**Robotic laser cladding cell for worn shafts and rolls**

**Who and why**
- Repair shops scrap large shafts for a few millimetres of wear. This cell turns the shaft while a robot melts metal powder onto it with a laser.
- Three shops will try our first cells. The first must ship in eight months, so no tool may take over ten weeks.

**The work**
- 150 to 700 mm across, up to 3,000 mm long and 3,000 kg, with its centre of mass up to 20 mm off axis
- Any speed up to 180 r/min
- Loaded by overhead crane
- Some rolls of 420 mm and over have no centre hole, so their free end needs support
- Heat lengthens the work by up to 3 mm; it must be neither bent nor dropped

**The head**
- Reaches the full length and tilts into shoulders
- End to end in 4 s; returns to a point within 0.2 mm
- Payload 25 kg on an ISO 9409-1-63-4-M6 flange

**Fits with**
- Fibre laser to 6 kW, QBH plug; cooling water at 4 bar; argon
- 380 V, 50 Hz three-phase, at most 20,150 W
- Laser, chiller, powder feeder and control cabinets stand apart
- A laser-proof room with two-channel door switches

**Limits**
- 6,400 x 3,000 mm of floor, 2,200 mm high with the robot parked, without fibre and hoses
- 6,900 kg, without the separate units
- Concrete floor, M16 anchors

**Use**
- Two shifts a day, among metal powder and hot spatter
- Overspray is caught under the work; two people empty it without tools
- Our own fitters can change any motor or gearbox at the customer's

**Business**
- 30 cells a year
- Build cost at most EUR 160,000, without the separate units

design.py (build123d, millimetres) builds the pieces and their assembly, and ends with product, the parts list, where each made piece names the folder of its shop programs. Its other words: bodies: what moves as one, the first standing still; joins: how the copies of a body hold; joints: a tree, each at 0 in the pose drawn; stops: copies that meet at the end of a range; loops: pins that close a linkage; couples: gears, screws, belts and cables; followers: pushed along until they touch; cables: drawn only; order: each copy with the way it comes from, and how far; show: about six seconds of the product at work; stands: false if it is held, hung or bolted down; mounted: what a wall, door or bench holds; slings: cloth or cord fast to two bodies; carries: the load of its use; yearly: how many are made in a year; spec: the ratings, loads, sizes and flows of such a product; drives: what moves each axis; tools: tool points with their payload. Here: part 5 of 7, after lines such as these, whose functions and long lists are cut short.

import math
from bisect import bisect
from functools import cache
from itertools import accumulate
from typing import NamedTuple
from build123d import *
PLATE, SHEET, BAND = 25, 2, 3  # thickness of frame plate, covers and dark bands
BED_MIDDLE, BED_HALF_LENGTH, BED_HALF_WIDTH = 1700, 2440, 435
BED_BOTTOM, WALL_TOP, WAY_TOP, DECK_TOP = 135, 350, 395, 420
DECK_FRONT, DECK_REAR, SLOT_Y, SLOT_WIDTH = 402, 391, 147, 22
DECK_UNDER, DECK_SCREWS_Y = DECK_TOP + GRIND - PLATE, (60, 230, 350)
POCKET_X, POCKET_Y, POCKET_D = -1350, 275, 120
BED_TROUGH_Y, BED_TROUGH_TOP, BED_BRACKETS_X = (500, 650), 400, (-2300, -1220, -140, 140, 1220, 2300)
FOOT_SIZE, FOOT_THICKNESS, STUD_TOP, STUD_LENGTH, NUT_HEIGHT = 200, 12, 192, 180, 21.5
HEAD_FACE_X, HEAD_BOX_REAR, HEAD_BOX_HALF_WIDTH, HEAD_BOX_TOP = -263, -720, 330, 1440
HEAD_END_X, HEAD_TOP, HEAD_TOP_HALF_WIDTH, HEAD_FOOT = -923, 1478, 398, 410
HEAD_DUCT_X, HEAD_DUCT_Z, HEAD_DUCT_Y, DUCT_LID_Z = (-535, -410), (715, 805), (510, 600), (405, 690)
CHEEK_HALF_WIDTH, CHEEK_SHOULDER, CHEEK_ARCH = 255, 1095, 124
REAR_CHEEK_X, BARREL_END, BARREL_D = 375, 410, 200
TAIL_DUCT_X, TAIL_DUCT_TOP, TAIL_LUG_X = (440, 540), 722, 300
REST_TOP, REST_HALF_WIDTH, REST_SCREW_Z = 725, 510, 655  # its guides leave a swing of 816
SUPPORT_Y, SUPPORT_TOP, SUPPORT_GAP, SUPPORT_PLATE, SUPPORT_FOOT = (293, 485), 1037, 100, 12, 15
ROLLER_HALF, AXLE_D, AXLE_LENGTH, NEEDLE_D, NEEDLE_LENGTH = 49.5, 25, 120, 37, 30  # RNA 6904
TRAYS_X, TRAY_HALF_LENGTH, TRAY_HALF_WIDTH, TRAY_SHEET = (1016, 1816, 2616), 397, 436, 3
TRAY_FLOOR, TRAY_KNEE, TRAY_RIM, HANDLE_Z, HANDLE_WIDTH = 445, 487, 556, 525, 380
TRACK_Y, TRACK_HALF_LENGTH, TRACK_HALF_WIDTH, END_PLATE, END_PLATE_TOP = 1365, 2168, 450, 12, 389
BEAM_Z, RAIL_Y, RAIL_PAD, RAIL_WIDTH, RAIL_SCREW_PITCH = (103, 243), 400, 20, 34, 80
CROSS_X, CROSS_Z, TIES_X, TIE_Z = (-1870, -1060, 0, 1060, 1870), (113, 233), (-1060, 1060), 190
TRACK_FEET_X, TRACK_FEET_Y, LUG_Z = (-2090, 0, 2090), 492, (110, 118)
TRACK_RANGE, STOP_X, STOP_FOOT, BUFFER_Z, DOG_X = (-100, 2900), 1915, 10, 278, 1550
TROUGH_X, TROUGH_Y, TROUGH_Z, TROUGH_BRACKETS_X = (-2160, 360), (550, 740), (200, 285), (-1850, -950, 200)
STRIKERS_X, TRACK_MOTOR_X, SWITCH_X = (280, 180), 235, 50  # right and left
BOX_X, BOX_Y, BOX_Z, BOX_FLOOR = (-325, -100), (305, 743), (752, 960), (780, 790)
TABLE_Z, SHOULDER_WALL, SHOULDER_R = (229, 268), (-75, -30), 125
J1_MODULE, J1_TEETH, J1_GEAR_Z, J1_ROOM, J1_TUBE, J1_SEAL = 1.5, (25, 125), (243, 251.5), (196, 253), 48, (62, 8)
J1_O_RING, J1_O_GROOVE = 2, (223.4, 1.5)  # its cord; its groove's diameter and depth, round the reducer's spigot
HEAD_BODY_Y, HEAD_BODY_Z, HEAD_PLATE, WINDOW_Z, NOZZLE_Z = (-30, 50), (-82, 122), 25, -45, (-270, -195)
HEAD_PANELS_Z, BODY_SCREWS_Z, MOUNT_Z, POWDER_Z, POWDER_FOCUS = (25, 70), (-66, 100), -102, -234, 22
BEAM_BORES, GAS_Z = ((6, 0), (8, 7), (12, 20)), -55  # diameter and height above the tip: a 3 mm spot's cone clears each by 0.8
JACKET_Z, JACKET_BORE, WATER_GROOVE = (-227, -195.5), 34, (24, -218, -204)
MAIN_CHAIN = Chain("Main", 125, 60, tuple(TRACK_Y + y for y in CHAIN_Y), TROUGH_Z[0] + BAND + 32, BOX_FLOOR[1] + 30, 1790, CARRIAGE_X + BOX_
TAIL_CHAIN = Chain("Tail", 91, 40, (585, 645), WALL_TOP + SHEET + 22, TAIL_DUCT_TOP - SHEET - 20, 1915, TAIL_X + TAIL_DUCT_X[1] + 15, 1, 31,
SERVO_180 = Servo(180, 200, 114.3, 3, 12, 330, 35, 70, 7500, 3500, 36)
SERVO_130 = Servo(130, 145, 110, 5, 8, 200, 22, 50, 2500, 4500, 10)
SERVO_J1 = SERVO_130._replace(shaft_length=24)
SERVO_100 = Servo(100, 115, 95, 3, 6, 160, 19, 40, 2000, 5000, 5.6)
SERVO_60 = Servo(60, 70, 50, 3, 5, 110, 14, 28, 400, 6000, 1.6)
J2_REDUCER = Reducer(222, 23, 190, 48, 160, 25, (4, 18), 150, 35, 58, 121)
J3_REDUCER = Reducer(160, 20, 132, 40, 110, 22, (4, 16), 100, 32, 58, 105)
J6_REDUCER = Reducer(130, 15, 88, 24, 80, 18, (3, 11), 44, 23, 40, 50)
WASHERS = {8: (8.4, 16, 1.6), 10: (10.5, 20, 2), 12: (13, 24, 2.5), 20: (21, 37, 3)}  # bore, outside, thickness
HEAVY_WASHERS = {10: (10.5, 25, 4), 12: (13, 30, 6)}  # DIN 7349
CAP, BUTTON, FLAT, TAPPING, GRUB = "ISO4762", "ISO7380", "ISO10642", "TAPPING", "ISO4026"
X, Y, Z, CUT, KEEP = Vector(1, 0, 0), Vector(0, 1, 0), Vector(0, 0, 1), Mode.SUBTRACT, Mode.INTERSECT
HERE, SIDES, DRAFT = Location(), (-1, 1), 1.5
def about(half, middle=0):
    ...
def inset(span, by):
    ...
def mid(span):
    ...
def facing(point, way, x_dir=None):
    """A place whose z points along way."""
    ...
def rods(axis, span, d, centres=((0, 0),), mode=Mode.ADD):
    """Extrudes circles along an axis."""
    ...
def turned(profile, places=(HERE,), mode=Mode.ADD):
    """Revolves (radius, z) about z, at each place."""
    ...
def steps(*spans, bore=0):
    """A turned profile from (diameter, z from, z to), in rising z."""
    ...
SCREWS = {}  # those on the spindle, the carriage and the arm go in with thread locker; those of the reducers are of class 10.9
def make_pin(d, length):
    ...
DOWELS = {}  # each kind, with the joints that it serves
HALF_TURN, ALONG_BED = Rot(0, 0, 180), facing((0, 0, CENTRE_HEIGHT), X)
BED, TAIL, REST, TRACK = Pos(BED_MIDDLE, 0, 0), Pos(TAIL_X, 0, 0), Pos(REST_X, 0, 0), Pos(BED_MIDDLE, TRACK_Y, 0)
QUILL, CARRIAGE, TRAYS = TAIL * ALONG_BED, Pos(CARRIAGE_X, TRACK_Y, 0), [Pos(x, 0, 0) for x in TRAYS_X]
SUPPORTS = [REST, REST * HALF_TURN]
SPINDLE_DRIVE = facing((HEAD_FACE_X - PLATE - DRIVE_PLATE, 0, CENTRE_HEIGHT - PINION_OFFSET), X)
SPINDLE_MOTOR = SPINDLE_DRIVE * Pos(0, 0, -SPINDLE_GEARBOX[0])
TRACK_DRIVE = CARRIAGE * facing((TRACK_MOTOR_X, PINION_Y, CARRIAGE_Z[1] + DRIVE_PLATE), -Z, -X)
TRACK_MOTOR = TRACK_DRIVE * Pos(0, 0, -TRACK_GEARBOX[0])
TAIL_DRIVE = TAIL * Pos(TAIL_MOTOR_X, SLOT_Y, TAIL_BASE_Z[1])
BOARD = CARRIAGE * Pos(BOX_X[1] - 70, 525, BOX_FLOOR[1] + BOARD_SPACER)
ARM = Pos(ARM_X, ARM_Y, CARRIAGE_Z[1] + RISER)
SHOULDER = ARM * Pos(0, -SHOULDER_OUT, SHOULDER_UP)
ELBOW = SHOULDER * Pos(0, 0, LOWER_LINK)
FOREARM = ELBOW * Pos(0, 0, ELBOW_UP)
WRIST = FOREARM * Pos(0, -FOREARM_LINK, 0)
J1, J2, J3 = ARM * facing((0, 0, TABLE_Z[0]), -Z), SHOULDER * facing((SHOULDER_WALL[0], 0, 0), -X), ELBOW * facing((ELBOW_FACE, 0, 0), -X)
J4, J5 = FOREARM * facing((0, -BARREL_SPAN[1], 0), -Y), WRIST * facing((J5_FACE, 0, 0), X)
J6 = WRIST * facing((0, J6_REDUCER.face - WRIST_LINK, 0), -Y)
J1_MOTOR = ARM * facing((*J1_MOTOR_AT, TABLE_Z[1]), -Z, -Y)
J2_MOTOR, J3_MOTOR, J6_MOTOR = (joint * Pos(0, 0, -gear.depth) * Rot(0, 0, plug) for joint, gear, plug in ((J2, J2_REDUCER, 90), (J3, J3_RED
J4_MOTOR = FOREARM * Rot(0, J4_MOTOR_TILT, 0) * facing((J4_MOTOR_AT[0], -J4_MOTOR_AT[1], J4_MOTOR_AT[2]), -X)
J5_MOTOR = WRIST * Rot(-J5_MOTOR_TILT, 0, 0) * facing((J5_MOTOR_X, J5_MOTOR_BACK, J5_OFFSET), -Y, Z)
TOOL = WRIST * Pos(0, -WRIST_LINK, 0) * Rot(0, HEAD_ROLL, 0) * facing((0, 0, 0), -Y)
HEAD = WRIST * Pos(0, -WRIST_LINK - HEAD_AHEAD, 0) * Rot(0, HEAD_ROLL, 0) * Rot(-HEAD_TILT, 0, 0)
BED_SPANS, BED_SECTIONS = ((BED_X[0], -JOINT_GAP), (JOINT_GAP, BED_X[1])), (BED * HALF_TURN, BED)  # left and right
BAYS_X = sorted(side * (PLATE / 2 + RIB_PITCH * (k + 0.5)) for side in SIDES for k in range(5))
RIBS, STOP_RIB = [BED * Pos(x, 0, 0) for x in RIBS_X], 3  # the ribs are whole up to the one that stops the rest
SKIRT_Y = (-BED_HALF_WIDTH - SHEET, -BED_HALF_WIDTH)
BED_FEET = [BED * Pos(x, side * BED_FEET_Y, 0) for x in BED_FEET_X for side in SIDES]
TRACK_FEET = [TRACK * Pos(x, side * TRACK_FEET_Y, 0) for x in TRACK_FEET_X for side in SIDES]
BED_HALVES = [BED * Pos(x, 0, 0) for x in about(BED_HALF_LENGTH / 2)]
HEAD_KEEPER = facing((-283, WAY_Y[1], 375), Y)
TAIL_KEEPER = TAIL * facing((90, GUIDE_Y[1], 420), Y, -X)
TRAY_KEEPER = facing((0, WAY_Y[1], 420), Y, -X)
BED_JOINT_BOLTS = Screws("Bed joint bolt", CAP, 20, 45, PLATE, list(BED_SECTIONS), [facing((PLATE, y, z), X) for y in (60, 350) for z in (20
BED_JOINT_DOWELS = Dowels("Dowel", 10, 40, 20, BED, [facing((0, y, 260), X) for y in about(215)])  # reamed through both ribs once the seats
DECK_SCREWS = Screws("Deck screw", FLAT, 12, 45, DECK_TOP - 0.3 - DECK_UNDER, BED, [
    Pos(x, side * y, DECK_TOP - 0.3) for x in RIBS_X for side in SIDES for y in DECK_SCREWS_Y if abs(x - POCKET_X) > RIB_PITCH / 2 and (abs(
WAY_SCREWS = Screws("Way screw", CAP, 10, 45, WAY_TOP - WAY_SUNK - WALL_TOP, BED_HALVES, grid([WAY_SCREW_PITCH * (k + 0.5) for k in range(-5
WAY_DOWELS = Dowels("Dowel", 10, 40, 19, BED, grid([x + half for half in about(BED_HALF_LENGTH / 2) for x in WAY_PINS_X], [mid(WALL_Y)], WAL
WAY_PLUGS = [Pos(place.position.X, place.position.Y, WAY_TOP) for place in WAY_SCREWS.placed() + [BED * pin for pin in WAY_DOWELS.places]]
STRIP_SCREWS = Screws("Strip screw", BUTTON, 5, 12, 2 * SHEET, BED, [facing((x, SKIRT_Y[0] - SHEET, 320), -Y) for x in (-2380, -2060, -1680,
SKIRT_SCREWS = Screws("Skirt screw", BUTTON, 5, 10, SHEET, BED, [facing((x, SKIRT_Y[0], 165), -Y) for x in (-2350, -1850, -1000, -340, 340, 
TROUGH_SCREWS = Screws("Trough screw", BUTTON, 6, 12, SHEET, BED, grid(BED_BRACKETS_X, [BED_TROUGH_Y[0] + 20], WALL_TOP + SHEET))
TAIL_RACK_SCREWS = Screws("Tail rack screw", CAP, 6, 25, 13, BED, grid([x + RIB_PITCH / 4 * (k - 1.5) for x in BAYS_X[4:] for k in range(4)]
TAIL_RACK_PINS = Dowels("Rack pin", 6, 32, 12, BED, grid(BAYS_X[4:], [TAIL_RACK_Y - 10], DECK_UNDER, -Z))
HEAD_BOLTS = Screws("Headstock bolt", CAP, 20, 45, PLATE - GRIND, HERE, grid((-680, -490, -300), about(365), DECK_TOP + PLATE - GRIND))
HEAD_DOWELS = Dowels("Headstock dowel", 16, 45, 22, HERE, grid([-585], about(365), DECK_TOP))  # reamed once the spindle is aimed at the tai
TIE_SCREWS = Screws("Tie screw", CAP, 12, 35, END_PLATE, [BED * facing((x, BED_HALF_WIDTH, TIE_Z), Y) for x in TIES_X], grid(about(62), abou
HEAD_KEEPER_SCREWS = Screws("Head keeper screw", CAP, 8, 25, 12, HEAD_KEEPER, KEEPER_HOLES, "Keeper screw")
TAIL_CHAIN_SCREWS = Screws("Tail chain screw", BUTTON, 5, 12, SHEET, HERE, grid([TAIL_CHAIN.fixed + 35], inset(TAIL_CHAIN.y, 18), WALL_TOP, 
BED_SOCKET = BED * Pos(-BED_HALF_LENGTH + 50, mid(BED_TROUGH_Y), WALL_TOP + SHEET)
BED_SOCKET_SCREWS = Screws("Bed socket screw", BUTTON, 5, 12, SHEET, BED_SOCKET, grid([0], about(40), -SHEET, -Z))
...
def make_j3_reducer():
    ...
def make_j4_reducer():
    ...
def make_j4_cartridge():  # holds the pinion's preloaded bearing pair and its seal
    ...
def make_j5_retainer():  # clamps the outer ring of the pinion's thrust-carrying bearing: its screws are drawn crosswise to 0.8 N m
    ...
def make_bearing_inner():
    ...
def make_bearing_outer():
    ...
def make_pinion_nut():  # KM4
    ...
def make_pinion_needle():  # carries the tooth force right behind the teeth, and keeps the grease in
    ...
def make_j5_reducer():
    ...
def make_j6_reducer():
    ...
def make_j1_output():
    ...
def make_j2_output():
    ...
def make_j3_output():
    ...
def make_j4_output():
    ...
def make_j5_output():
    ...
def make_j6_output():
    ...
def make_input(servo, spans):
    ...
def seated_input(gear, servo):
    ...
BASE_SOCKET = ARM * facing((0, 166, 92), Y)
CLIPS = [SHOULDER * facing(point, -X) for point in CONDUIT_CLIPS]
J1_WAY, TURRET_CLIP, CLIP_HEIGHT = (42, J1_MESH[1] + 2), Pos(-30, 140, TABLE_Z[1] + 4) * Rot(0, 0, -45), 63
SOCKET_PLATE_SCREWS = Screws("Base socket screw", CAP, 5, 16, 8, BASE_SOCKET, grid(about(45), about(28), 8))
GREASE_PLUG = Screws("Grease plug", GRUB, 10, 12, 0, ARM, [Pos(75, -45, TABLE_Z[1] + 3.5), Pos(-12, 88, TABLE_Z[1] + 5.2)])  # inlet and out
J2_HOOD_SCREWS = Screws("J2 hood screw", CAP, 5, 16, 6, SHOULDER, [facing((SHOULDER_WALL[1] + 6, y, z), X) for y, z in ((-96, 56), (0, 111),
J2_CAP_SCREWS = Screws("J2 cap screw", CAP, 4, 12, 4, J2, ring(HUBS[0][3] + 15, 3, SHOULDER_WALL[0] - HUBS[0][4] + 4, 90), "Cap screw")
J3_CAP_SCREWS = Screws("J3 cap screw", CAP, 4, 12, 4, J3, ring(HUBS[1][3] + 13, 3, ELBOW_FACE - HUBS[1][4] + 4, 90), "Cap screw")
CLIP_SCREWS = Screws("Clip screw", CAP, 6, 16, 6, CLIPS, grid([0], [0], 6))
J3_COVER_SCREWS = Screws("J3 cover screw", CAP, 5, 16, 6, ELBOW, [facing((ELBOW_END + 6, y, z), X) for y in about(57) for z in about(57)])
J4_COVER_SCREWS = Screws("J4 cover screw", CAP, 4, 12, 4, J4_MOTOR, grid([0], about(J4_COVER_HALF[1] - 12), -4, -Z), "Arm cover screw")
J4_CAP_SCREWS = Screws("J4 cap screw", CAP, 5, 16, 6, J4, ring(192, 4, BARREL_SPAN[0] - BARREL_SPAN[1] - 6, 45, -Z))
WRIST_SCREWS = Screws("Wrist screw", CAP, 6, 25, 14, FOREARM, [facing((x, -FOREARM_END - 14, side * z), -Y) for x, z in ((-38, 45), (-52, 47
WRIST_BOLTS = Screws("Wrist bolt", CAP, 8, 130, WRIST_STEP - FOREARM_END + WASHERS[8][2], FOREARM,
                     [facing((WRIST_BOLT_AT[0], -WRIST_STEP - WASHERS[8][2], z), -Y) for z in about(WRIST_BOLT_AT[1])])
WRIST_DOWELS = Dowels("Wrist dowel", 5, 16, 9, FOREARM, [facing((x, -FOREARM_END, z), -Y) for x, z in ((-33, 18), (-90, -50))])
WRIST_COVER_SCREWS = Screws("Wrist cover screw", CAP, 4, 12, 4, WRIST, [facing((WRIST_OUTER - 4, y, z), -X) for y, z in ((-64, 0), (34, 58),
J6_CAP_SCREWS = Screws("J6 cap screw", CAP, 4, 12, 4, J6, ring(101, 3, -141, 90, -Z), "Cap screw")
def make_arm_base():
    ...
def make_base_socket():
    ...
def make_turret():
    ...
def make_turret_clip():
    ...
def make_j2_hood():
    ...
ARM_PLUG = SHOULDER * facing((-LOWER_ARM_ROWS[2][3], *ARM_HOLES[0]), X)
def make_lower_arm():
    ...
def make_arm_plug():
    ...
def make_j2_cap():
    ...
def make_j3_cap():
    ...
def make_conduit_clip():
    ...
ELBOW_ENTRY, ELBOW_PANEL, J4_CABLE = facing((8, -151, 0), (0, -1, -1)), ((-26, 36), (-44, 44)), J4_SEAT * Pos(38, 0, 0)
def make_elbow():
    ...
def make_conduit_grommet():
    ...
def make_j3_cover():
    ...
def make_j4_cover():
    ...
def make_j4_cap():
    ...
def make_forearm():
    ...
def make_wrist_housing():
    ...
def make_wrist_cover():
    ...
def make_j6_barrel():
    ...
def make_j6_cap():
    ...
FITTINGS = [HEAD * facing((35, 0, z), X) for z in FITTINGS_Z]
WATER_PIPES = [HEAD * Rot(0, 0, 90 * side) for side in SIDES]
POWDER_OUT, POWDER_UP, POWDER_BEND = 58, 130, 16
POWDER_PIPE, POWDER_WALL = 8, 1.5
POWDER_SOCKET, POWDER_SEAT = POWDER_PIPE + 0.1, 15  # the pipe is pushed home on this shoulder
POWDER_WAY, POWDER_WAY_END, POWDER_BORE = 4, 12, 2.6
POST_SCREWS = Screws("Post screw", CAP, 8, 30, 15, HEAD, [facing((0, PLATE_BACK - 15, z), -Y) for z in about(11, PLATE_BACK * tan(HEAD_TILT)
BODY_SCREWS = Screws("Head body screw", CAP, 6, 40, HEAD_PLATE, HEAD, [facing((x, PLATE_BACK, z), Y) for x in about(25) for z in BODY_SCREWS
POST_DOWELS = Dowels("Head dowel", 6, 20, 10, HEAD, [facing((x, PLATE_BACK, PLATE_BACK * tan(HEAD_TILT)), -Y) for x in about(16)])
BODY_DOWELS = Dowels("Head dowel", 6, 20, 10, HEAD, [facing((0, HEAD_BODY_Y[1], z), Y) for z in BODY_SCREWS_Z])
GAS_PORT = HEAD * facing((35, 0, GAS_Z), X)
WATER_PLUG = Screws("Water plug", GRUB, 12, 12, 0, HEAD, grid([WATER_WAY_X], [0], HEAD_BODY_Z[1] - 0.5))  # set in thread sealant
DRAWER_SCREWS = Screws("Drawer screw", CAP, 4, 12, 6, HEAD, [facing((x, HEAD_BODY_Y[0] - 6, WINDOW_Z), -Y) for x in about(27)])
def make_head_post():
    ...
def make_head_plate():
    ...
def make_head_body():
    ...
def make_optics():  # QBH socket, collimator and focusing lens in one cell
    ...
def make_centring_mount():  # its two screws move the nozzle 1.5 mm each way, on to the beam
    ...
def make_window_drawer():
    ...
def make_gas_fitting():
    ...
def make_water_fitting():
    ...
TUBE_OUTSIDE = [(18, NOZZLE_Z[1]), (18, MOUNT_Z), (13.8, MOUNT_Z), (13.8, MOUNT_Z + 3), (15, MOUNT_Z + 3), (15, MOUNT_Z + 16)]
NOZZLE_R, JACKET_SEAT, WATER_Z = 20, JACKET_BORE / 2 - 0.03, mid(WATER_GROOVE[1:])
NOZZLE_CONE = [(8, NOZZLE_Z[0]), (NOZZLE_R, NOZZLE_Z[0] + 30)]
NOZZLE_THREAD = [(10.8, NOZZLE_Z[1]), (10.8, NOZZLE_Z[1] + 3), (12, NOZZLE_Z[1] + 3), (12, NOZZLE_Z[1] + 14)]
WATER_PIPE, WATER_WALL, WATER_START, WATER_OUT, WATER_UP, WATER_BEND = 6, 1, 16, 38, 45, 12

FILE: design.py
def make_nozzle_tube():
    with BuildPart() as stem:
        turned([(12, NOZZLE_Z[1]), *TUBE_OUTSIDE, (11.25, TUBE_OUTSIDE[-1][1]), (11.25, NOZZLE_Z[1] + 18), (12, NOZZLE_Z[1] + 18)])
    return stem.part


def powder_bores():
    """The two bores aim at the focus below the tip: that point, the way up each bore, and how far it is to the inlet."""
    ways = [Vector(side * mid((POWDER_WAY_END, POWDER_SEAT)), 0, POWDER_Z - NOZZLE_Z[0] + POWDER_FOCUS) for side in SIDES]
    return [(Vector(0, 0, NOZZLE_Z[0] - POWDER_FOCUS), way.normalized(), way.length) for way in ways]


def make_nozzle():  # 2 l/min of water round its groove take 600 W with a rise of 4 K, and leave the tip 90 K above it
    (tip, shoulder), top = NOZZLE_Z, NOZZLE_THREAD[-1][1]
    with BuildPart() as nozzle:
        turned([(0, tip), *NOZZLE_CONE, (NOZZLE_R, JACKET_Z[0]), (JACKET_SEAT, JACKET_Z[0]), (JACKET_SEAT, shoulder), *NOZZLE_THREAD, (0, top)])
        turned(steps((JACKET_BORE, *WATER_GROOVE[1:]), bore=WATER_GROOVE[0]), mode=CUT)
        for d, height in BEAM_BORES:
            turned([(0, tip + height - 0.3 * d), (d / 2, tip + height), (d / 2, top), (0, top)], mode=CUT)
        turned([(0, POWDER_WAY_END - 0.3 * POWDER_WAY), (POWDER_WAY / 2, POWDER_WAY_END), (POWDER_WAY / 2, POWDER_SEAT - 0.3 * (POWDER_SOCKET - POWDER_WAY)),
                (POWDER_SOCKET / 2, POWDER_SEAT), (POWDER_SOCKET / 2, NOZZLE_R + 1), (0, NOZZLE_R + 1)], [facing((0, 0, POWDER_Z), X * side) for side in SIDES], CUT)
        for focus, way, length in powder_bores():
            turned(steps((POWDER_BORE, 0, length)), [facing(focus, way)], CUT)
    return nozzle.part


def make_nozzle_jacket():
    with BuildPart() as jacket:
        turned(steps((2 * NOZZLE_R, *JACKET_Z), bore=JACKET_BORE))
        rods(Y, about(NOZZLE_R), WATER_PIPE + 0.1, [(0, WATER_Z)], CUT)
    return jacket.part


def bent_pipe(d, wall, start, out, z, up, radius):
    """A pipe that leaves the nozzle along x and turns up."""
    with BuildPart() as pipe:
        with BuildLine(Plane.XZ) as path:
            FilletPolyline((start, z), (out, z), (out, z + up), radius=radius)
        with BuildSketch(Plane.YZ.offset(start)):
            with Locations((0, z)):
                Circle(d / 2)
                Circle(d / 2 - wall, mode=CUT)
        sweep(path=path.line)
    return pipe.part


def make_powder_pipe():
    return bent_pipe(POWDER_PIPE, POWDER_WALL, POWDER_SEAT, POWDER_OUT, POWDER_Z, POWDER_UP, POWDER_BEND)


def make_water_pipe():
    return bent_pipe(WATER_PIPE, WATER_WALL, WATER_START, WATER_OUT, WATER_Z, WATER_UP, WATER_BEND)


# ---------------------------------------------------------------- assembly

def copies(piece, places):
    return [place * piece for place in places]


def screwed(piece):
    return [screw for screws in SCREWS.values() if screws.piece == piece for screw in screws.copies()]


def pinned(name):
    return [pin for pins in DOWELS[name] for pin in pins.copies()]

def washers(screws, sizes=WASHERS):
    return copies(make_washer(*sizes[screws.size]), [place * Pos(0, 0, -sizes[screws.size][2]) for place in screws.placed()])


FEET, JAWS = BED_FEET + TRACK_FEET, [ALONG_BED * Rot(0, 0, 90 * quarter) for quarter in range(4)]
BOTH_ENDS = [BED, BED * Pos(0, SKIRT_Y[0] - SHEET / 2, 0) * HALF_TURN * Pos(0, SHEET / 2 - SKIRT_Y[0], 0)]
GUSSETS = [TRACK * Pos(way * (x + out * 60), side * (2 * RAIL_Y - TRACK_HALF_WIDTH), TIE_Z) * Rot(0 if side < 0 else 180, 0 if way * out > 0 else 180, 0)
           for x, out in ((CROSS_X[3], 1), (CROSS_X[4], -1)) for way in SIDES for side in SIDES]
SUPPORT_SIDES = [support * Pos(side * (SUPPORT_GAP + SUPPORT_PLATE) / 2, 0, 0) for support in SUPPORTS for side in SIDES]
SUPPORT_GUSSETS = [support * Pos(0, 412, SUPPORT_FLOOR) * turn * Pos(SUPPORT_GAP / 2 + SUPPORT_PLATE, 0, 0) for support in SUPPORTS for turn in (HALF_TURN, HERE)]

if __name__ == "__main__":
    assembly = Compound(children=[
        *copies(make_bed_floor(), BED_SECTIONS),  # Bed floor
        BED * make_left_bed_front(),  # Left bed front-1
        BED * make_left_bed_rear(),  # Left bed rear-1
        BED * make_bed_front(),  # Bed front-1
        BED * make_bed_rear(),  # Bed rear-1
        *copies(make_bed_rib(), RIBS[:STOP_RIB + 1]),  # Bed rib
        *copies(make_notched_rib(), [RIBS[STOP_RIB + 1], *RIBS[-5:]]),  # Notched rib
        *copies(make_joint_rib(), BED_SECTIONS),  # Joint rib
        *copies(make_bed_web(), [BED * Pos(x, y, 0) for x in BAYS_X for y in about(POCKET_Y)]),  # Bed web
        BED * make_deck_middle(),  # Deck middle-1
        BED * make_deck_side(),  # Deck side-1
        BED * make_deck_front(),  # Deck front-1
        *copies(make_deck_plug(), [BED * Pos(POCKET_X, y, DECK_UNDER) for y in (0, POCKET_Y, -POCKET_Y)]),  # Deck plug
        *copies(make_bed_bracket(), [BED * Pos(x, 0, 0) for x in BED_BRACKETS_X]),  # Bed bracket
        *copies(make_foot_pocket(), [foot * (HERE, HALF_TURN)[k % 2 == 0] for k, foot in enumerate(BED_FEET)]),  # Foot pocket
        *copies(make_front_way(), BED_HALVES),  # Front way
        *copies(make_rear_way(), BED_HALVES),  # Rear way
        *copies(make_way_plug(), WAY_PLUGS),  # Way plug
        BED * make_tail_rack(),  # Tail rack-1
        BED * make_long_skirt(),  # Long skirt-1
        BED * make_end_skirt(),  # End skirt-1
        BED * make_apron(),  # Apron-1
        BED * make_long_strip(),  # Long strip-1
        *copies(make_end_strip(), BOTH_ENDS),  # End strip
        *copies(make_bed_trough(), BED_HALVES),  # Bed trough
        BED_SOCKET * make_bed_socket(),  # Bed socket-1
        *copies(make_keeper(), [HEAD_KEEPER, TAIL_KEEPER, *(tray * TRAY_KEEPER for tray in TRAYS)]),  # Keeper
        *copies(make_foot_plate(), FEET),  # Foot plate
        *copies(make_foot_pad(), FEET),  # Foot pad
        *copies(make_stud(), [foot * Pos(0, 0, STUD_TOP) for foot in FEET]),  # Stud
        *copies(make_nut(), [foot * Pos(0, 0, (BED_BOTTOM if k < len(BED_FEET) else LUG_Z[0]) - NUT_HEIGHT) for k, foot in enumerate(FEET)]),  # Levelling nut
        *copies(make_nut(), [foot * Pos(0, 0, BED_BOTTOM + PLATE if k < len(BED_FEET) else LUG_Z[1]) for k, foot in enumerate(FEET)]),  # Lock nut
        QUILL_KEY.placed()[0] * Pos(0, 0, -QUILL_KEY.grip) * make_nut(16),  # Key nut-1

        HERE * make_head_base(),  # Head base-1
        HERE * make_head_face(),  # Head face-1
        *copies(make_head_side(), [Pos(0, y, 0) for y in about(HEAD_BOX_HALF_WIDTH - PLATE / 2)]),  # Head side
        HERE * make_head_top(),  # Head top-1
        HERE * make_head_brace(),  # Head brace-1
        *copies(make_head_rib(), [Pos(HEAD_FACE_X, y, HEAD_BASE_TOP) for y in about(SLOT_Y)]),  # Head rib
        HERE * make_mesh_lug(),  # Mesh lug-1
        *copies(make_nut(12), [place * Pos(0, 0, -MESH_SCREWS.grip) for place in MESH_SCREWS.placed()]),  # Mesh nut
        ALONG_BED * make_slewing_outer(),  # Slewing outer ring-1
        ALONG_BED * make_slewing_inner(),  # Slewing inner ring-1
        ALONG_BED * make_ring_gear(),  # Ring gear-1
        ALONG_BED * make_chuck_flange(),  # Chuck flange-1
        ALONG_BED * make_chuck(),  # Chuck-1
        *copies(make_jaw(), JAWS),  # Jaw
        SPINDLE_DRIVE * make_drive_plate(),  # Drive plate-1
        *washers(DRIVE_PLATE_SCREWS, HEAVY_WASHERS),  # Drive plate washer
        SPINDLE_DRIVE * make_spindle_gearbox(),  # Spindle gearbox-1
        SPINDLE_DRIVE * make_spindle_gearbox_output(),  # Spindle gearbox output-1
        SPINDLE_MOTOR * make_spindle_gearbox_input(),  # Spindle gearbox input-1
        SPINDLE_MOTOR * make_servo(SERVO_180),  # Spindle servo-1
        SPINDLE_MOTOR * make_rotor(SERVO_180),  # Spindle rotor-1
        SPINDLE_DRIVE * make_spindle_pinion(),  # Spindle pinion-1
        SPINDLE_DRIVE * make_pinion_washer(),  # Pinion washer-1
        HERE * make_head_hood(),  # Head hood-1
        HERE * make_head_end(),  # Head end-1
        Pos(HEAD_END_X + SHEET, BED_HALF_WIDTH + SHEET / 2, 0) * make_head_gusset(),  # Head gusset-1
        LEANING * make_head_front(),  # Head front-1
        HERE * make_head_band(),  # Head band-1
        HERE * make_head_lid(),  # Head lid-1
        HERE * make_head_door(),  # Head door-1
        HERE * make_duct_back(),  # Duct back-1
        *copies(make_duct_cheek(), [Pos(x, 0, 0) for x in inset(HEAD_DUCT_X, SHEET / 2)]),  # Duct cheek
        HERE * make_duct_lid(),  # Duct lid-1
        HEAD_BUTTONS[0] * make_stop_button(),  # Stop button-1
        *copies(make_push_button(), HEAD_BUTTONS[1:]),  # Head button
        *copies(make_push_button(), TAIL_BUTTONS),  # Tail button
        HEAD_GROMMET * make_grommet(HEAD_OPENING, SHEET),  # Head grommet-1
        *copies(make_button_nut(), HEAD_BUTTONS + TAIL_BUTTONS),  # Button nut

        TAIL * make_tail_base(),  # Tail base-1
        TAIL * make_shoe(),  # Shoe-1
        TAIL * make_guide_shoe(),  # Guide shoe-1
        TAIL * make_gib(),  # Gib-1
        *copies(make_nut(6), [place * Pos(0, 0, -GIB_SCREWS.grip) for place in GIB_SCREWS.placed()]),  # Gib nut
        *copies(make_wiper(), WIPERS),  # Wiper
        *copies(make_oil_nipple(), NIPPLES),  # Oil nipple
        *copies(make_tail_switch(), TAIL_SWITCHES),  # Tail switch
        *copies(make_t_key(), LOCKS),  # T key
        *copies(make_lock_cylinder(), LOCKS),  # Lock cylinder
        *copies(make_lock_rod(), LOCKS),  # Lock rod
        *copies(make_lock_pad(), LOCKS),  # Lock pad
        PLUNGER * make_plunger(),  # Plunger-1
        PLUNGER * make_tow_pin(),  # Tow pin-1
        TAIL_STOP * make_t_nut(),  # T nut-1
        *washers(STOP_SCREW),  # Washer
        TAIL_GROMMET * make_grommet(TAIL_OPENING, 2 * SHEET),  # Tail grommet-1
        *copies(make_tail_cheek(), (TAIL, TAIL * Pos(REAR_CHEEK_X, 0, 0))),  # Tail cheek
        *copies(make_tail_side(), [TAIL * Pos(0, y, 0) for y in about(CHEEK_HALF_WIDTH - PLATE / 2)]),  # Tail side
        *copies(make_tail_lug(), [TAIL * Pos(TAIL_LUG_X, 0, 0) * turn for turn in (HERE, HALF_TURN)]),  # Tail lug
        TAIL_DRIVE * make_tail_motor(),  # Tail gear motor-1
        TAIL_DRIVE * make_tail_motor_shaft(),  # Tail motor shaft-1
        TAIL_DRIVE * make_tail_pinion(),  # Tail pinion-1
        QUILL * make_barrel(),  # Barrel-1
        QUILL * make_quill_wiper(),  # Quill wiper-1
        *copies(make_oil_fitting(), OIL_PORTS),  # Oil fitting
        BREATHER * make_breather(),  # Breather-1
        QUILL * make_quill(),  # Quill-1
        QUILL * make_nose_flange(),  # Nose flange-1
        QUILL * make_live_centre(),  # Live centre-1
        QUILL * make_centre_nut(),  # Centre nut-1
        QUILL * make_centre_point(),  # Centre point-1
        QUILL * make_cylinder(),  # Cylinder-1
        QUILL * make_piston_rod(),  # Piston rod-1
        TAIL * make_shelf(),  # Shelf-1
        PUMP * make_pump(),  # Power pack-1
        OILER * make_oiler(),  # Oiler-1
        TAIL * make_tail_hood(),  # Tail hood-1
        TAIL * make_tail_front(),  # Tail front-1
        *copies(make_front_tab(), [TAIL * tab for tab in FRONT_TABS]),  # Front tab
        TAIL * TAIL_LEANING * make_tail_end(),  # Tail end-1
        TAIL * make_tail_band(),  # Tail band-1
        TAIL * make_tail_lid(),  # Tail lid-1
        *copies(make_hatch(), HATCHES),  # Hatch
        TAIL * make_duct_plate(),  # Duct plate-1
        TAIL * make_tail_duct(),  # Tail duct-1
        TAIL * make_duct_side(),  # Duct side-1
        TAIL * make_duct_floor(),  # Duct floor-1
        GAUGE * make_gauge(),  # Gauge-1
        chain_places(TAIL_CHAIN)[0] * make_chain_run(TAIL_CHAIN, TAIL_CHAIN_SCREWS),  # Tail chain run-1
        *copies(make_link(TAIL_CHAIN), chain_places(TAIL_CHAIN)[TAIL_CHAIN.still:-1]),  # Tail link
        chain_places(TAIL_CHAIN)[-1] * make_chain_end(TAIL_CHAIN, DUCT_CHAIN_SCREWS),  # Tail chain end-1

        REST * make_rest_base(),  # Rest base-1
        *copies(make_rest_cheek(), SUPPORTS),  # Rest cheek
        *copies(make_rest_end(), [side * Pos(0, REST_FOOT_Y, REST_FLOOR - 6 * math.cos(math.radians(REST_SLOPE)) - 8 * math.sin(math.radians(REST_SLOPE))) * Rot(-REST_SLOPE, 0, 0) for side in SUPPORTS]),  # Rest end
        REST * make_rest_top(),  # Rest top-1
        *copies(make_rest_guide(), SUPPORTS),  # Rest guide
        REST * make_rest_cover(),  # Rest cover-1
        *copies(make_cover_spacer(), SUPPORTS),  # Cover spacer
        *copies(make_rest_bearing(), SUPPORTS),  # Rest bearing
        REST * facing((0, 0, REST_SCREW_Z), -Y) * make_rest_screw(),  # Rest screw-1
        *copies(make_rest_nut(), SUPPORTS),  # Rest nut
        *copies(make_clamp_bar(), CLAMP_BARS),  # Clamp bar
        *copies(make_support_foot(), SUPPORTS),  # Support foot
        *copies(make_support_cheek(), SUPPORT_SIDES),  # Support cheek
        *copies(make_support_back(), SUPPORTS),  # Support back
        *copies(make_support_front(), SUPPORTS),  # Support front
        *copies(make_support_gusset(), SUPPORT_GUSSETS),  # Support gusset
        *copies(make_roller(), ROLLER_PLACES),  # Roller
        *copies(make_pin(AXLE_D, AXLE_LENGTH), [place * Pos(0, 0, -AXLE_LENGTH / 2) for place in ROLLER_PLACES]),  # Roller pin
        *copies(make_roller_bearing(), [place * Pos(0, 0, z) for place in ROLLER_PLACES for z in about(ROLLER_HALF - NEEDLE_LENGTH / 2)]),  # Roller bearing
        *copies(make_tray(), TRAYS),  # Tray
        *copies(make_tray_base(), TRAYS),  # Tray base
        *copies(make_tray_lug(), [tray * Pos(x, -SLOT_Y, 0) for tray in TRAYS for x in about(320)]),  # Tray lug
        *copies(make_nut(8), [place * Pos(0, 0, -TRAY_KEEPER_SCREWS.grip - NUTS[8][1]) for place in TRAY_KEEPER_SCREWS.placed()]),  # Keeper nut
        *copies(make_handle(), [tray * turn * Pos(0, TRAY_HALF_WIDTH, HANDLE_Z) for tray in TRAYS for turn in (HERE, HALF_TURN)]),  # Handle

        *copies(make_left_beam(), [TRACK * Pos(0, y, 0) for y in about(RAIL_Y)]),  # Left beam
        *copies(make_beam(), [TRACK * Pos(0, y, 0) for y in about(RAIL_Y)]),  # Beam
        *copies(make_joint_plate(), TRACK_SECTIONS),  # Joint plate
        *copies(make_cross_member(), [TRACK * Pos(x, 0, 0) for x in CROSS_X]),  # Cross member
        *copies(make_track_gusset(), GUSSETS),  # Track gusset
        TRACK * make_left_front_pad(),  # Left front pad-1
        TRACK * make_left_rear_pad(),  # Left rear pad-1
        TRACK * make_front_pad(),  # Front pad-1
        TRACK * make_rear_pad(),  # Rear pad-1
        TRACK * make_right_end(),  # Right end-1
        TRACK * make_left_end(),  # Left end-1
        *copies(make_stop_shelf(), ENDS),  # Stop shelf
        *copies(make_stop_foot(), ENDS),  # Stop foot
        *copies(make_stop_block(), ENDS),  # Stop block
        *copies(make_buffer(), [end * facing((STOP_X, 0, BUFFER_Z), -X) for end in ENDS]),  # Buffer
        *copies(make_track_lug(), [foot * (HERE, HALF_TURN)[k % 2 == 0] for k, foot in enumerate(TRACK_FEET)]),  # Track lug
        *copies(make_tie(), TIE_SCREWS.frames),  # Tie
        *copies(make_tie_flange(), TIE_SCREWS.frames),  # Tie flange
        *copies(make_dog(), [TRACK * Pos(side * DOG_X, TRACK_HALF_WIDTH + PLATE / 2, 0) * turn for side, turn in zip(SIDES, (HALF_TURN, HERE))]),  # Dog
        *copies(make_track_bracket(), [TRACK * Pos(x, 0, 0) for x in TROUGH_BRACKETS_X]),  # Track bracket
        TRACK * make_track_trough(),  # Track trough-1
        TRACK * make_hood_roof(),  # Hood roof-1
        *copies(make_hood_side(), [TRACK * Pos(0, y, 0) for y in inset(TROUGH_Y, -BAND / 2)]),  # Hood side
        TRACK * make_hood_end(),  # Hood end-1
        *copies(make_earth_lug(), (BED_EARTH, TRACK_EARTH)),  # Earth lug
        TRACK_EARTH * Pos(0, 0, EARTH_LUG) * make_nut(8),  # Earth nut-1
        CABLE_GRIP * make_cable_grip(),  # Cable grip-1
        SOCKET * make_supply_socket(),  # Supply socket-1
        *copies(make_rail(), RAIL_SCREWS.frames),  # Rail
        TRACK * make_track_rack(),  # Track rack-1
        chain_places(MAIN_CHAIN)[0] * make_chain_run(MAIN_CHAIN, TROUGH_CHAIN_SCREWS),  # Main chain run-1
        *copies(make_link(MAIN_CHAIN), chain_places(MAIN_CHAIN)[MAIN_CHAIN.still:-1]),  # Main link
        chain_places(MAIN_CHAIN)[-1] * make_chain_end(MAIN_CHAIN, BOX_CHAIN_SCREWS),  # Main chain end-1

        *copies(make_guide_block(), BLOCKS),  # Guide block
        CARRIAGE * make_carriage_plate(),  # Carriage plate-1
        *copies(make_striker(), [end * Pos(x, 0, 0) for end, x in zip(CARRIAGE_ENDS, STRIKERS_X)]),  # Striker
        ARM * make_riser(),  # Riser-1
        *copies(make_fork_plate(), FORKS),  # Fork plate
        *copies(make_fork_pocket(), [fork * Pos(0, y, 0) for fork in FORKS for y in about(mid(FORK_Y))]),  # Fork pocket
        TRACK_DRIVE * make_motor_plate(),  # Motor plate-1
        TRACK_DRIVE * make_track_gearbox(),  # Track gearbox-1
        TRACK_DRIVE * make_track_gearbox_output(),  # Track gearbox output-1
        TRACK_MOTOR * make_track_gearbox_input(),  # Track gearbox input-1
        TRACK_MOTOR * make_servo(SERVO_130),  # Track servo-1
        TRACK_MOTOR * make_rotor(SERVO_130),  # Track rotor-1
        TRACK_DRIVE * make_track_pinion(),  # Track pinion-1
        *copies(make_end_washer(), SHAFT_ENDS),  # End washer
        *washers(MOTOR_PLATE_SCREWS, HEAVY_WASHERS),  # Motor plate washer
        CARRIAGE * make_jack_lug(),  # Jack lug-1
        CARRIAGE * make_bellows(feet=True),  # Bellows-1
        CARRIAGE * make_bellows_frame(),  # Bellows frame-1
        CARRIAGE_ENDS[1] * make_bellows(),  # Left bellows-1
        *copies(make_bellows_arm(), BELLOWS_ARMS),  # Bellows arm
        SWITCH * make_limit_switch(),  # Limit switch-1
        CARRIAGE * make_stand_foot(),  # Stand foot-1
        *copies(make_stand_frame(), [CARRIAGE * Pos(x, 0, 0) for x in inset(BOX_X, 16)]),  # Stand frame
        CARRIAGE * make_box_floor(),  # Box floor-1
        CARRIAGE * make_box_cover(),  # Box cover-1
        CARRIAGE * make_box_side(),  # Box side-1
        CARRIAGE * make_box_inlet(),  # Box inlet-1
        BOARD * make_signal_board(),  # Signal board-1
        *copies(make_board_spacer(), BOARD_SCREWS.placed()),  # Board spacer

        ARM * make_arm_base(),  # Arm base-1
        BASE_SOCKET * make_base_socket(),  # Base socket-1
        ARM * make_turret(),  # Turret-1
        ARM * TURRET_CLIP * make_turret_clip(),  # Turret clip-1
        ARM * Pos(0, 0, J1_ROOM[1]) * make_j1_seal(),  # J1 seal-1
        ARM * Pos(0, 0, TABLE_Z[0] + J1_O_GROOVE[1] / 2) * make_j1_o_ring(),  # J1 O-ring-1
        SHOULDER * make_j2_hood(),  # J2 hood-1
        SHOULDER * make_lower_arm(),  # Lower arm-1
        ARM_PLUG * make_arm_plug(),  # Arm plug-1

        *washers(J2_OUTPUT_SCREWS),  # J2 washer
        *washers(J3_OUTPUT_SCREWS),  # J3 washer
        J2 * make_j2_cap(),  # J2 cap-1
        J3 * make_j3_cap(),  # J3 cap-1
        *copies(make_conduit_clip(), CLIPS),  # Conduit clip
        ELBOW * make_elbow(),  # Elbow-1
        ELBOW * make_j3_cover(),  # J3 cover-1
        J4_MOTOR * make_j4_cover(),  # J4 cover-1
        J4 * make_j4_cap(),  # J4 cap-1
        FOREARM * make_forearm(),  # Forearm-1
        FOREARM * make_wrist_housing(),  # Wrist housing-1
        *washers(WRIST_BOLTS),  # Wrist washer
        WRIST * make_wrist_cover(),  # Wrist cover-1
        J6 * make_j6_barrel(),  # J6 barrel-1
        J6 * make_j6_cap(),  # J6 cap-1
        J1 * make_j1_reducer(),  # J1 reducer-1
        J1 * make_j1_output(),  # J1 output-1
        J1 * make_j1_centre_gear(),  # J1 centre gear-1
        J1_MOTOR * make_input(SERVO_J1, J1_INPUT),  # J1 input-1
        J1_MOTOR * make_servo(SERVO_J1),  # J1 servo-1
        J1_MOTOR * make_rotor(SERVO_J1),  # J1 rotor-1
        J2 * make_j2_reducer(),  # J2 reducer-1
        J2 * make_j2_output(),  # J2 output-1
        J2_MOTOR * make_input(SERVO_130, seated_input(J2_REDUCER, SERVO_130)),  # J2 input-1
        J2_MOTOR * make_servo(SERVO_130),  # J2 servo-1
        J2_MOTOR * make_rotor(SERVO_130),  # J2 rotor-1
        J3 * make_j3_reducer(),  # J3 reducer-1
        J3 * make_j3_output(),  # J3 output-1
        J3_MOTOR * make_input(SERVO_100, seated_input(J3_REDUCER, SERVO_100)),  # J3 input-1
        J3_MOTOR * make_servo(SERVO_100),  # J3 servo-1
        J3_MOTOR * make_rotor(SERVO_100),  # J3 rotor-1
        J4 * make_j4_reducer(),  # J4 reducer-1
        J4 * make_j4_output(),  # J4 output-1
        J4_MOTOR * make_input(SERVO_60, J4_INPUT),  # J4 input-1
        J4_MOTOR * make_j4_cartridge(),  # J4 cartridge-1
        J4_MOTOR * make_servo(SERVO_60),  # J4 servo-1
        J4_MOTOR * make_rotor(SERVO_60),  # J4 rotor-1
        J5 * make_j5_reducer(),  # J5 reducer-1
        J5 * make_j5_output(),  # J5 output-1
        J5_MOTOR * make_input(SERVO_60, J5_INPUT),  # J5 input-1
        J5_MOTOR * make_bearing_inner(),  # J5 bearing inner-1
        J5_MOTOR * make_bearing_outer(),  # J5 bearing outer-1
        J5_MOTOR * make_pinion_nut(),  # J5 nut-1
        J5_MOTOR * make_pinion_needle(),  # J5 needle bearing-1
        J5_MOTOR * make_j5_retainer(),  # J5 retainer-1
        J5_MOTOR * make_servo(SERVO_60),  # J5 servo-1
        J5_MOTOR * make_rotor(SERVO_60),  # J5 rotor-1
        J6 * make_j6_reducer(),  # J6 reducer-1
        J6 * make_j6_output(),  # J6 output-1
        J6_MOTOR * make_input(SERVO_60, seated_input(J6_REDUCER, SERVO_60)),  # J6 input-1
        J6_MOTOR * make_servo(SERVO_60),  # J6 servo-1
        J6_MOTOR * make_rotor(SERVO_60),  # J6 rotor-1

        ELBOW * ELBOW_ENTRY * make_conduit_grommet(),  # Conduit grommet-1
        TOOL * DOWEL * Pos(0, 0, -8) * make_pin(6, 16),  # Tool dowel-1
        TOOL * make_head_post(),  # Head post-1
        HEAD * make_head_plate(),  # Head plate-1
        HEAD * make_head_body(),  # Head body-1
        HEAD * make_optics(),  # Optics-1
        HEAD * make_centring_mount(),  # Centring mount-1
        HEAD * make_window_drawer(),  # Window drawer-1
        *copies(make_water_fitting(), FITTINGS),  # Water fitting
        GAS_PORT * make_gas_fitting(),  # Gas fitting-1
        HEAD * make_nozzle_tube(),  # Nozzle tube-1
        HEAD * make_nozzle(),  # Nozzle-1
        HEAD * make_nozzle_jacket(),  # Nozzle jacket-1
        *copies(make_water_pipe(), WATER_PIPES),  # Water pipe
        *copies(make_powder_pipe(), (HEAD, HEAD * HALF_TURN)),  # Powder pipe

        *screwed("Frame bolt"),  # Frame bolt
        *DECK_SCREWS.copies(),  # Deck screw
        *WAY_SCREWS.copies(),  # Way screw
        *STRIP_SCREWS.copies(),  # Strip screw
        *SKIRT_SCREWS.copies(),  # Skirt screw
        *TROUGH_SCREWS.copies(),  # Trough screw
        *TAIL_RACK_SCREWS.copies(),  # Tail rack screw
        *HEAD_BOLTS.copies(),  # Headstock bolt
        *TIE_SCREWS.copies(),  # Tie screw
        *screwed("Keeper screw"),  # Keeper screw
        *screwed("Tail chain screw"),  # Tail chain screw
        *BED_SOCKET_SCREWS.copies(),  # Bed socket screw
        *screwed("Earth screw"),  # Earth screw
        *RING_BOLTS.copies(),  # Slewing ring bolt
        *FLANGE_SCREWS.copies(),  # Flange screw
        *GEAR_SCREWS.copies(),  # Ring gear screw
        *CHUCK_BOLTS.copies(),  # Chuck bolt
        *FLANGE_PLUGS.copies(),  # Flange plug
        *DRIVE_PLATE_SCREWS.copies(),  # Drive plate screw
        *SPINDLE_GEARBOX_SCREWS.copies(),  # Spindle gearbox screw
        *SPINDLE_MOTOR_SCREWS.copies(),  # Spindle motor screw
        *PINION_SCREWS.copies(),  # Pinion screw
        *MESH_SCREWS.copies(),  # Mesh screw
        *HEAD_HOOD_SCREWS.copies(),  # Head hood screw
        *HEAD_BAND_SCREWS.copies(),  # Head band screw
        *HEAD_LID_SCREWS.copies(),  # Head lid screw
        *HEAD_DOOR_SCREWS.copies(),  # Head door screw
        *DUCT_LID_SCREWS.copies(),  # Duct lid screw
        *SHOE_SCREWS.copies(),  # Shoe screw
        *GIB_SCREWS.copies(),  # Gib screw
        *WIPER_SCREWS.copies(),  # Wiper screw
        *TAIL_SWITCH_SCREWS.copies(),  # Tail switch screw
        *LOCK_SCREWS.copies(),  # Lock screw
        *STOP_SCREW.copies(),  # Stop screw
        *TAIL_MOTOR_SCREWS.copies(),  # Tail motor screw
        *BARREL_SCREWS.copies(),  # Barrel screw
        *NOSE_SCREWS.copies(),  # Nose screw
        *QUILL_KEY.copies(),  # Quill key
        *CYLINDER_SCREWS.copies(),  # Cylinder screw
        *SHELF_SCREWS.copies(),  # Shelf screw
        *PUMP_SCREWS.copies(),  # Pump screw
        *TAIL_HOOD_SCREWS.copies(),  # Tail hood screw
        *TAIL_BAND_SCREWS.copies(),  # Tail band screw
        *TAIL_LID_SCREWS.copies(),  # Tail lid screw
        *HATCH_SCREWS.copies(),  # Hatch screw
        *GAUGE_SCREWS.copies(),  # Gauge screw
        *DUCT_PLATE_SCREWS.copies(),  # Duct plate screw
        *CLAMP_SCREWS.copies(),  # Clamp screw
        *GUIDE_SCREWS.copies(),  # Guide screw
        *LIP_SCREWS.copies(),  # Lip screw
        *BEARING_SCREWS.copies(),  # Bearing screw
        *SUPPORT_SCREWS.copies(),  # Support screw
        *COVER_SCREWS.copies(),  # Cover screw
        *RAIL_SCREWS.copies(),  # Rail screw
        *RACK_SCREWS.copies(),  # Rack screw
        *SOCKET_SCREWS.copies(),  # Socket screw
        *TROUGH_CHAIN_SCREWS.copies(),  # Trough chain screw
        *BLOCK_SCREWS.copies(),  # Block screw
        *ARM_BOLTS.copies(),  # Arm bolt
        *MOTOR_PLATE_SCREWS.copies(),  # Motor plate screw
        *TRACK_GEARBOX_SCREWS.copies(),  # Track gearbox screw
        *TRACK_MOTOR_SCREWS.copies(),  # Track motor screw
        *END_SCREWS.copies(),  # End screw
        *BELLOWS_SCREWS.copies(),  # Bellows screw
        *BELLOWS_ARM_SCREWS.copies(),  # Bellows arm screw
        *SWITCH_SCREWS.copies(),  # Switch screw
        *STAND_SCREWS.copies(),  # Stand screw
        *BOX_SCREWS.copies(),  # Box screw
        *BOX_CHAIN_SCREWS.copies(),  # Box chain screw
        *GRIP_SCREW.copies(),  # Grip screw
        *BOARD_SCREWS.copies(),  # Board screw
        *J1_CASE_SCREWS.copies(),  # J1 case screw
        *J2_CASE_SCREWS.copies(),  # J2 case screw
        *J3_CASE_SCREWS.copies(),  # J3 case screw
        *J4_CASE_SCREWS.copies(),  # J4 case screw
        *J5_CASE_SCREWS.copies(),  # J5 case screw
        *J6_CASE_SCREWS.copies(),  # J6 case screw
        *J1_OUTPUT_SCREWS.copies(),  # J1 output screw
        *J2_OUTPUT_SCREWS.copies(),  # J2 output screw
        *J3_OUTPUT_SCREWS.copies(),  # J3 output screw
        *J4_OUTPUT_SCREWS.copies(),  # J4 output screw
        *J5_OUTPUT_SCREWS.copies(),  # J5 output screw
        *J6_OUTPUT_SCREWS.copies(),  # J6 output screw
        *SOCKET_PLATE_SCREWS.copies(),  # Base socket screw
        *J2_HOOD_SCREWS.copies(),  # J2 hood screw
        *screwed("Cap screw"),  # Cap screw
        *CLIP_SCREWS.copies(),  # Clip screw
        *J3_COVER_SCREWS.copies(),  # J3 cover screw
        *screwed("Arm cover screw"),  # Arm cover screw
        *J4_CAP_SCREWS.copies(),  # J4 cap screw
        *WRIST_SCREWS.copies(),  # Wrist screw
        *WRIST_BOLTS.copies(),  # Wrist bolt
        *POST_SCREWS.copies(),  # Post screw
        *BODY_SCREWS.copies(),  # Head body screw
        *WATER_PLUG.copies(),  # Water plug
        *DRAWER_SCREWS.copies(),  # Drawer screw
        *J1_MOTOR_SCREWS.copies(),  # J1 motor screw
        *J2_MOTOR_SCREWS.copies(),  # J2 motor screw
        *J3_MOTOR_SCREWS.copies(),  # J3 motor screw
        *screwed("Wrist motor screw"),  # Wrist motor screw
        *CARTRIDGE_SCREWS.copies(),  # J4 cartridge screw
        *RETAINER_SCREWS.copies(),  # J5 retainer screw
        *GREASE_PLUG.copies(),  # Grease plug
        *HEAD_DOWELS.copies(),  # Headstock dowel
        *pinned("Dowel"),  # Dowel
        *pinned("Rack pin"),  # Rack pin
        *RAIL_PINS.copies(),  # Rail pin
        *ARM_DOWELS.copies(),  # Arm dowel
        *J1_DOWEL.copies(),  # J1 dowel
        *J2_DOWEL.copies(),  # J2 dowel
        *J3_DOWEL.copies(),  # J3 dowel
        *J4_DOWEL.copies(),  # J4 dowel
        *J5_DOWEL.copies(),  # J5 dowel
        *WRIST_DOWELS.copies(),  # Wrist dowel
        *pinned("Head dowel"),  # Head dowel
    ])


# ---------------------------------------------------------------- product

S235, DC01, IRON, A356, AL, PA12 = "mild steel S235", "steel DC01", "cast iron", "aluminium A356", "aluminium 6061-T6", "PA12"
WHITE, BLACK, DARK, YELLOW, GREY = "#f1f1f2 paint", "#1c1c1e paint", "#38383b paint", "#f0c020 paint", "#46474a paint"
STEEL, SILVER, CHARCOAL = "steel", "#b4b6ba paint", "#2c2d30 paint"
PIECES, COUNTS = {}, {}


def made(material, finish, *names, **more):
    for name, count in (n if isinstance(n, tuple) else (n, 1) for n in names):
        PIECES[name], COUNTS[name] = {"folder": name.lower().replace(" ", "_"), "material": material, "finish": finish, **more}, count


def bought(name, what, finish=None, kg=None, count=1, material="steel", **more):
    PIECES[name], COUNTS[name] = {"bought": what, **({"finish": finish, "material": material} if finish else {}), **({"grams": round(1000 * kg)} if kg else {}), **more}, count


def thread(male, d, pitch, start, end):
    return {"male": male, "d": d, "pitch": pitch, "from": [0, 0, start], "to": [0, 0, end]}


def near(threads, reach):
    return [t for t in threads if math.hypot(*t["from"][:2]) < reach]


def servo(axis, kind, finish=DARK):
    what = f"AC servo motor {kind.frame} mm, 380 V {kind.watts} W, to {kind.top_speed} r/min, with 24 V brake and absolute encoder"
    bought(f"{axis} servo", what, finish, 0.7 * kind.kg)
    bought(f"{axis} rotor", what, STEEL, 0.3 * kind.kg)


def reducer(axis, kind, gear, kg, case=(), output=(), pinion=(), hub="clamp hub", turning=0.47):
    """kg: the whole unit; turning: the output's share of it."""
    what = f"{axis} {kind} {gear.ratio}:1 with main bearing, seal and {hub}"
    bought(f"{axis} reducer", what, GREY, (0.97 - turning) * kg, threads=list(case))
    bought(f"{axis} output", what, GREY, turning * kg, threads=list(output))
    bought(f"{axis} input", what, STEEL, threads=list(pinion))


made(S235, WHITE, ("Bed floor", 2), "Left bed front", "Left bed rear", "Bed front", "Bed rear", ("Bed rib", 4), ("Notched rib", 6), ("Joint rib", 2),
     ("Bed web", 20), ("Foot pocket", 8), ("Bed bracket", 6), ("Keeper", 5),
     "Head base", "Head face", ("Head side", 2), "Head top", "Head brace", ("Head rib", 2), "Mesh lug",
     "Tail base", ("Tail cheek", 2), ("Tail side", 2), ("Tail lug", 2), ("Lock pad", 2), "Shelf", ("Front tab", 4))
made(S235, DARK, "Deck middle", "Deck side", "Deck front", ("Deck plug", 3))
made(S235, BLACK, ("Foot pad", 14), threads=[thread(False, 24, 3, FOOT_PAD[0][1], FOOT_PAD[-1][1])])
made(S235, BLACK, ("Foot plate", 14), "Rest base", ("Rest cheek", 2), ("Rest end", 2), "Rest top", ("Rest guide", 2),
     ("Support foot", 2), ("Support cheek", 4), ("Support back", 2), ("Support front", 2), ("Support gusset", 4), ("Tray base", 3), ("Tray lug", 6), ("Handle", 6),
     ("Left beam", 2), ("Beam", 2), ("Joint plate", 2), ("Cross member", 5), ("Track gusset", 8), "Left front pad", "Left rear pad", "Front pad", "Rear pad",
     "Right end", "Left end", ("Stop shelf", 2), ("Stop foot", 2), ("Stop block", 2),
     ("Track lug", 6), ("Tie", 2), ("Tie flange", 2), ("Dog", 2), ("Track bracket", 3), "Carriage plate", ("Striker", 2), "Jack lug", "Riser", ("Fork plate", 2),
     ("Fork pocket", 4), "Stand foot", ("Stand frame", 2), "Box floor", ("Bellows arm", 2))
made(S235, "blackened steel", "Chuck flange", "Pinion washer", "Drive plate", "Motor plate", ("End washer", 2), ("Cover spacer", 2))
made("galvanised steel DX51D", "zinc steel", "Rest cover")
made(DC01, WHITE, "Long skirt", "End skirt", "Apron", "Long strip", ("End strip", 2), ("Bed trough", 2), "Head hood", "Head end", "Head gusset", "Head front",
     "Head lid", "Head door", "Duct back", "Duct lid", ("Duct cheek", 2), "Tail hood", "Tail front", "Tail end", "Tail lid", ("Hatch", 2), "Duct plate",
     "Tail duct", "Duct side", "Duct floor")
made(DC01, DARK, "Head band", "Tail band")
made(DC01, "#262628 paint", ("Tray", 3), "Track trough", "Hood roof", ("Hood side", 2), "Hood end", "Box cover", "Box side", "Box inlet")
made("steel C45", STEEL, ("Front way", 2), ("Rear way", 2), "Nose flange")
made("steel C45", "blackened steel", "Quill", ("Clamp bar", 2), ("T key", 2))
made("alloy steel 42CrMo4", "blackened steel", ("Roller", 6))
made("phosphor bronze", "bronze", "Gib")
made("case-hardening steel 16MnCr5", STEEL, "Spindle pinion")
made(IRON, BLACK, "Shoe", "Guide shoe", ("Rest bearing", 2))
made(IRON, WHITE, "Barrel")
made(IRON, DARK, "Arm base")
made(IRON, YELLOW, "Turret")
made(A356, YELLOW, "Lower arm", "Elbow", "Forearm")
made(A356, GREY, "Wrist housing")
made(AL, GREY, "J6 barrel", "Head post")
made(AL, CHARCOAL, "Head plate")
made(AL, "aluminium", "J5 retainer")
made(AL, GREY, "Head body", threads=[thread(False, 30, 1.5, HEAD_BODY_Z[0], HEAD_BODY_Z[0] + 20), thread(False, 30, 1.5, HEAD_BODY_Z[1], HEAD_BODY_Z[1] - 20)])
made(AL, "aluminium", "Nozzle tube", threads=[thread(True, 30, 1.5, MOUNT_Z + 3, MOUNT_Z + 16), thread(False, 24, 1.5, NOZZLE_Z[1], NOZZLE_Z[1] + 18)])
made("copper", "copper", "Nozzle", threads=[thread(True, 24, 1.5, NOZZLE_Z[1] + 3, NOZZLE_Z[1] + 14)])
made("copper", "copper", "Nozzle jacket")
made("phosphor bronze", "bronze", ("Powder pipe", 2), ("Water pipe", 2))
made(PA12, YELLOW, "J2 hood", "J2 cap", "J3 cap", "J3 cover")
made(PA12, BLACK, "J4 cover", "J4 cap")
made(PA12, GREY, "Wrist cover", "J6 cap")
made("FR4", "green plastic", "Signal board")

for fasteners in SCREWS.values():
    bought(fasteners.piece, f"{fasteners.standard} {'' if fasteners.standard == TAPPING else 'M'}{fasteners.size}x{fasteners.length}", count=fasteners.taken + len(fasteners.names))

for name, uses in DOWELS.items():
    if uses[0].diamond:
        bought(name, f"diamond locating pin {uses[0].diamond} x {uses[0].length} with {uses[0].d} mm press-in shank, hardened and ground", STEEL)
    else:
        bought(name, f"ISO2338 {uses[0].d}x{uses[0].length}", count=sum(len(pins.places) for pins in uses))
bought("Stud", f"ROD M24x{STUD_LENGTH}", "blackened steel", count=14)
bought("Levelling nut", "ISO4032 M24", "blackened steel", count=14)
bought("Lock nut", "ISO4032 M24", "blackened steel", count=14)
bought("Key nut", "ISO4035 M16", "blackened steel")
bought("Mesh nut", "ISO4035 M12", "blackened steel", count=len(MESH_SCREWS.places))
bought("Keeper nut", "ISO4032 M8", "blackened steel", count=6)
bought("Earth nut", "ISO4032 M8")
bought("Gib nut", "ISO4032 M6", "blackened steel", count=len(GIB_SCREWS.places))
for name, screws in (("Washer", STOP_SCREW), ("J2 washer", J2_OUTPUT_SCREWS), ("J3 washer", J3_OUTPUT_SCREWS), ("Wrist washer", WRIST_BOLTS)):
    bought(name, f"ISO7089 M{screws.size}", count=len(screws.places))
for name, screws in (("Drive plate washer", DRIVE_PLATE_SCREWS), ("Motor plate washer", MOTOR_PLATE_SCREWS)):
    bought(name, "heavy washer DIN 7349, {:g} x {:g} x {:g}".format(*HEAVY_WASHERS[screws.size]), "zinc steel", count=len(screws.places))
bought("Way plug", "brass cap 18 x 4 for guide rail holes", "brass", count=len(WAY_PLUGS), material="brass")
bought("T nut", "T-slot nut DIN 508 M20 x 22", "blackened steel", threads=[thread(False, 20, 2.5, *T_NUT_Z)])
bought("Tool dowel", "ISO2338 6x16")
bought("Roller bearing", "sealed needle roller bearing RNA 6904, 25 x 37 x 30, 36 kN dynamic, 51 kN static", STEEL, 0.1, 12)
bought("Wiper", "way wiper 35 wide, polyurethane on a steel back", "black plastic", count=4, material="TPU")
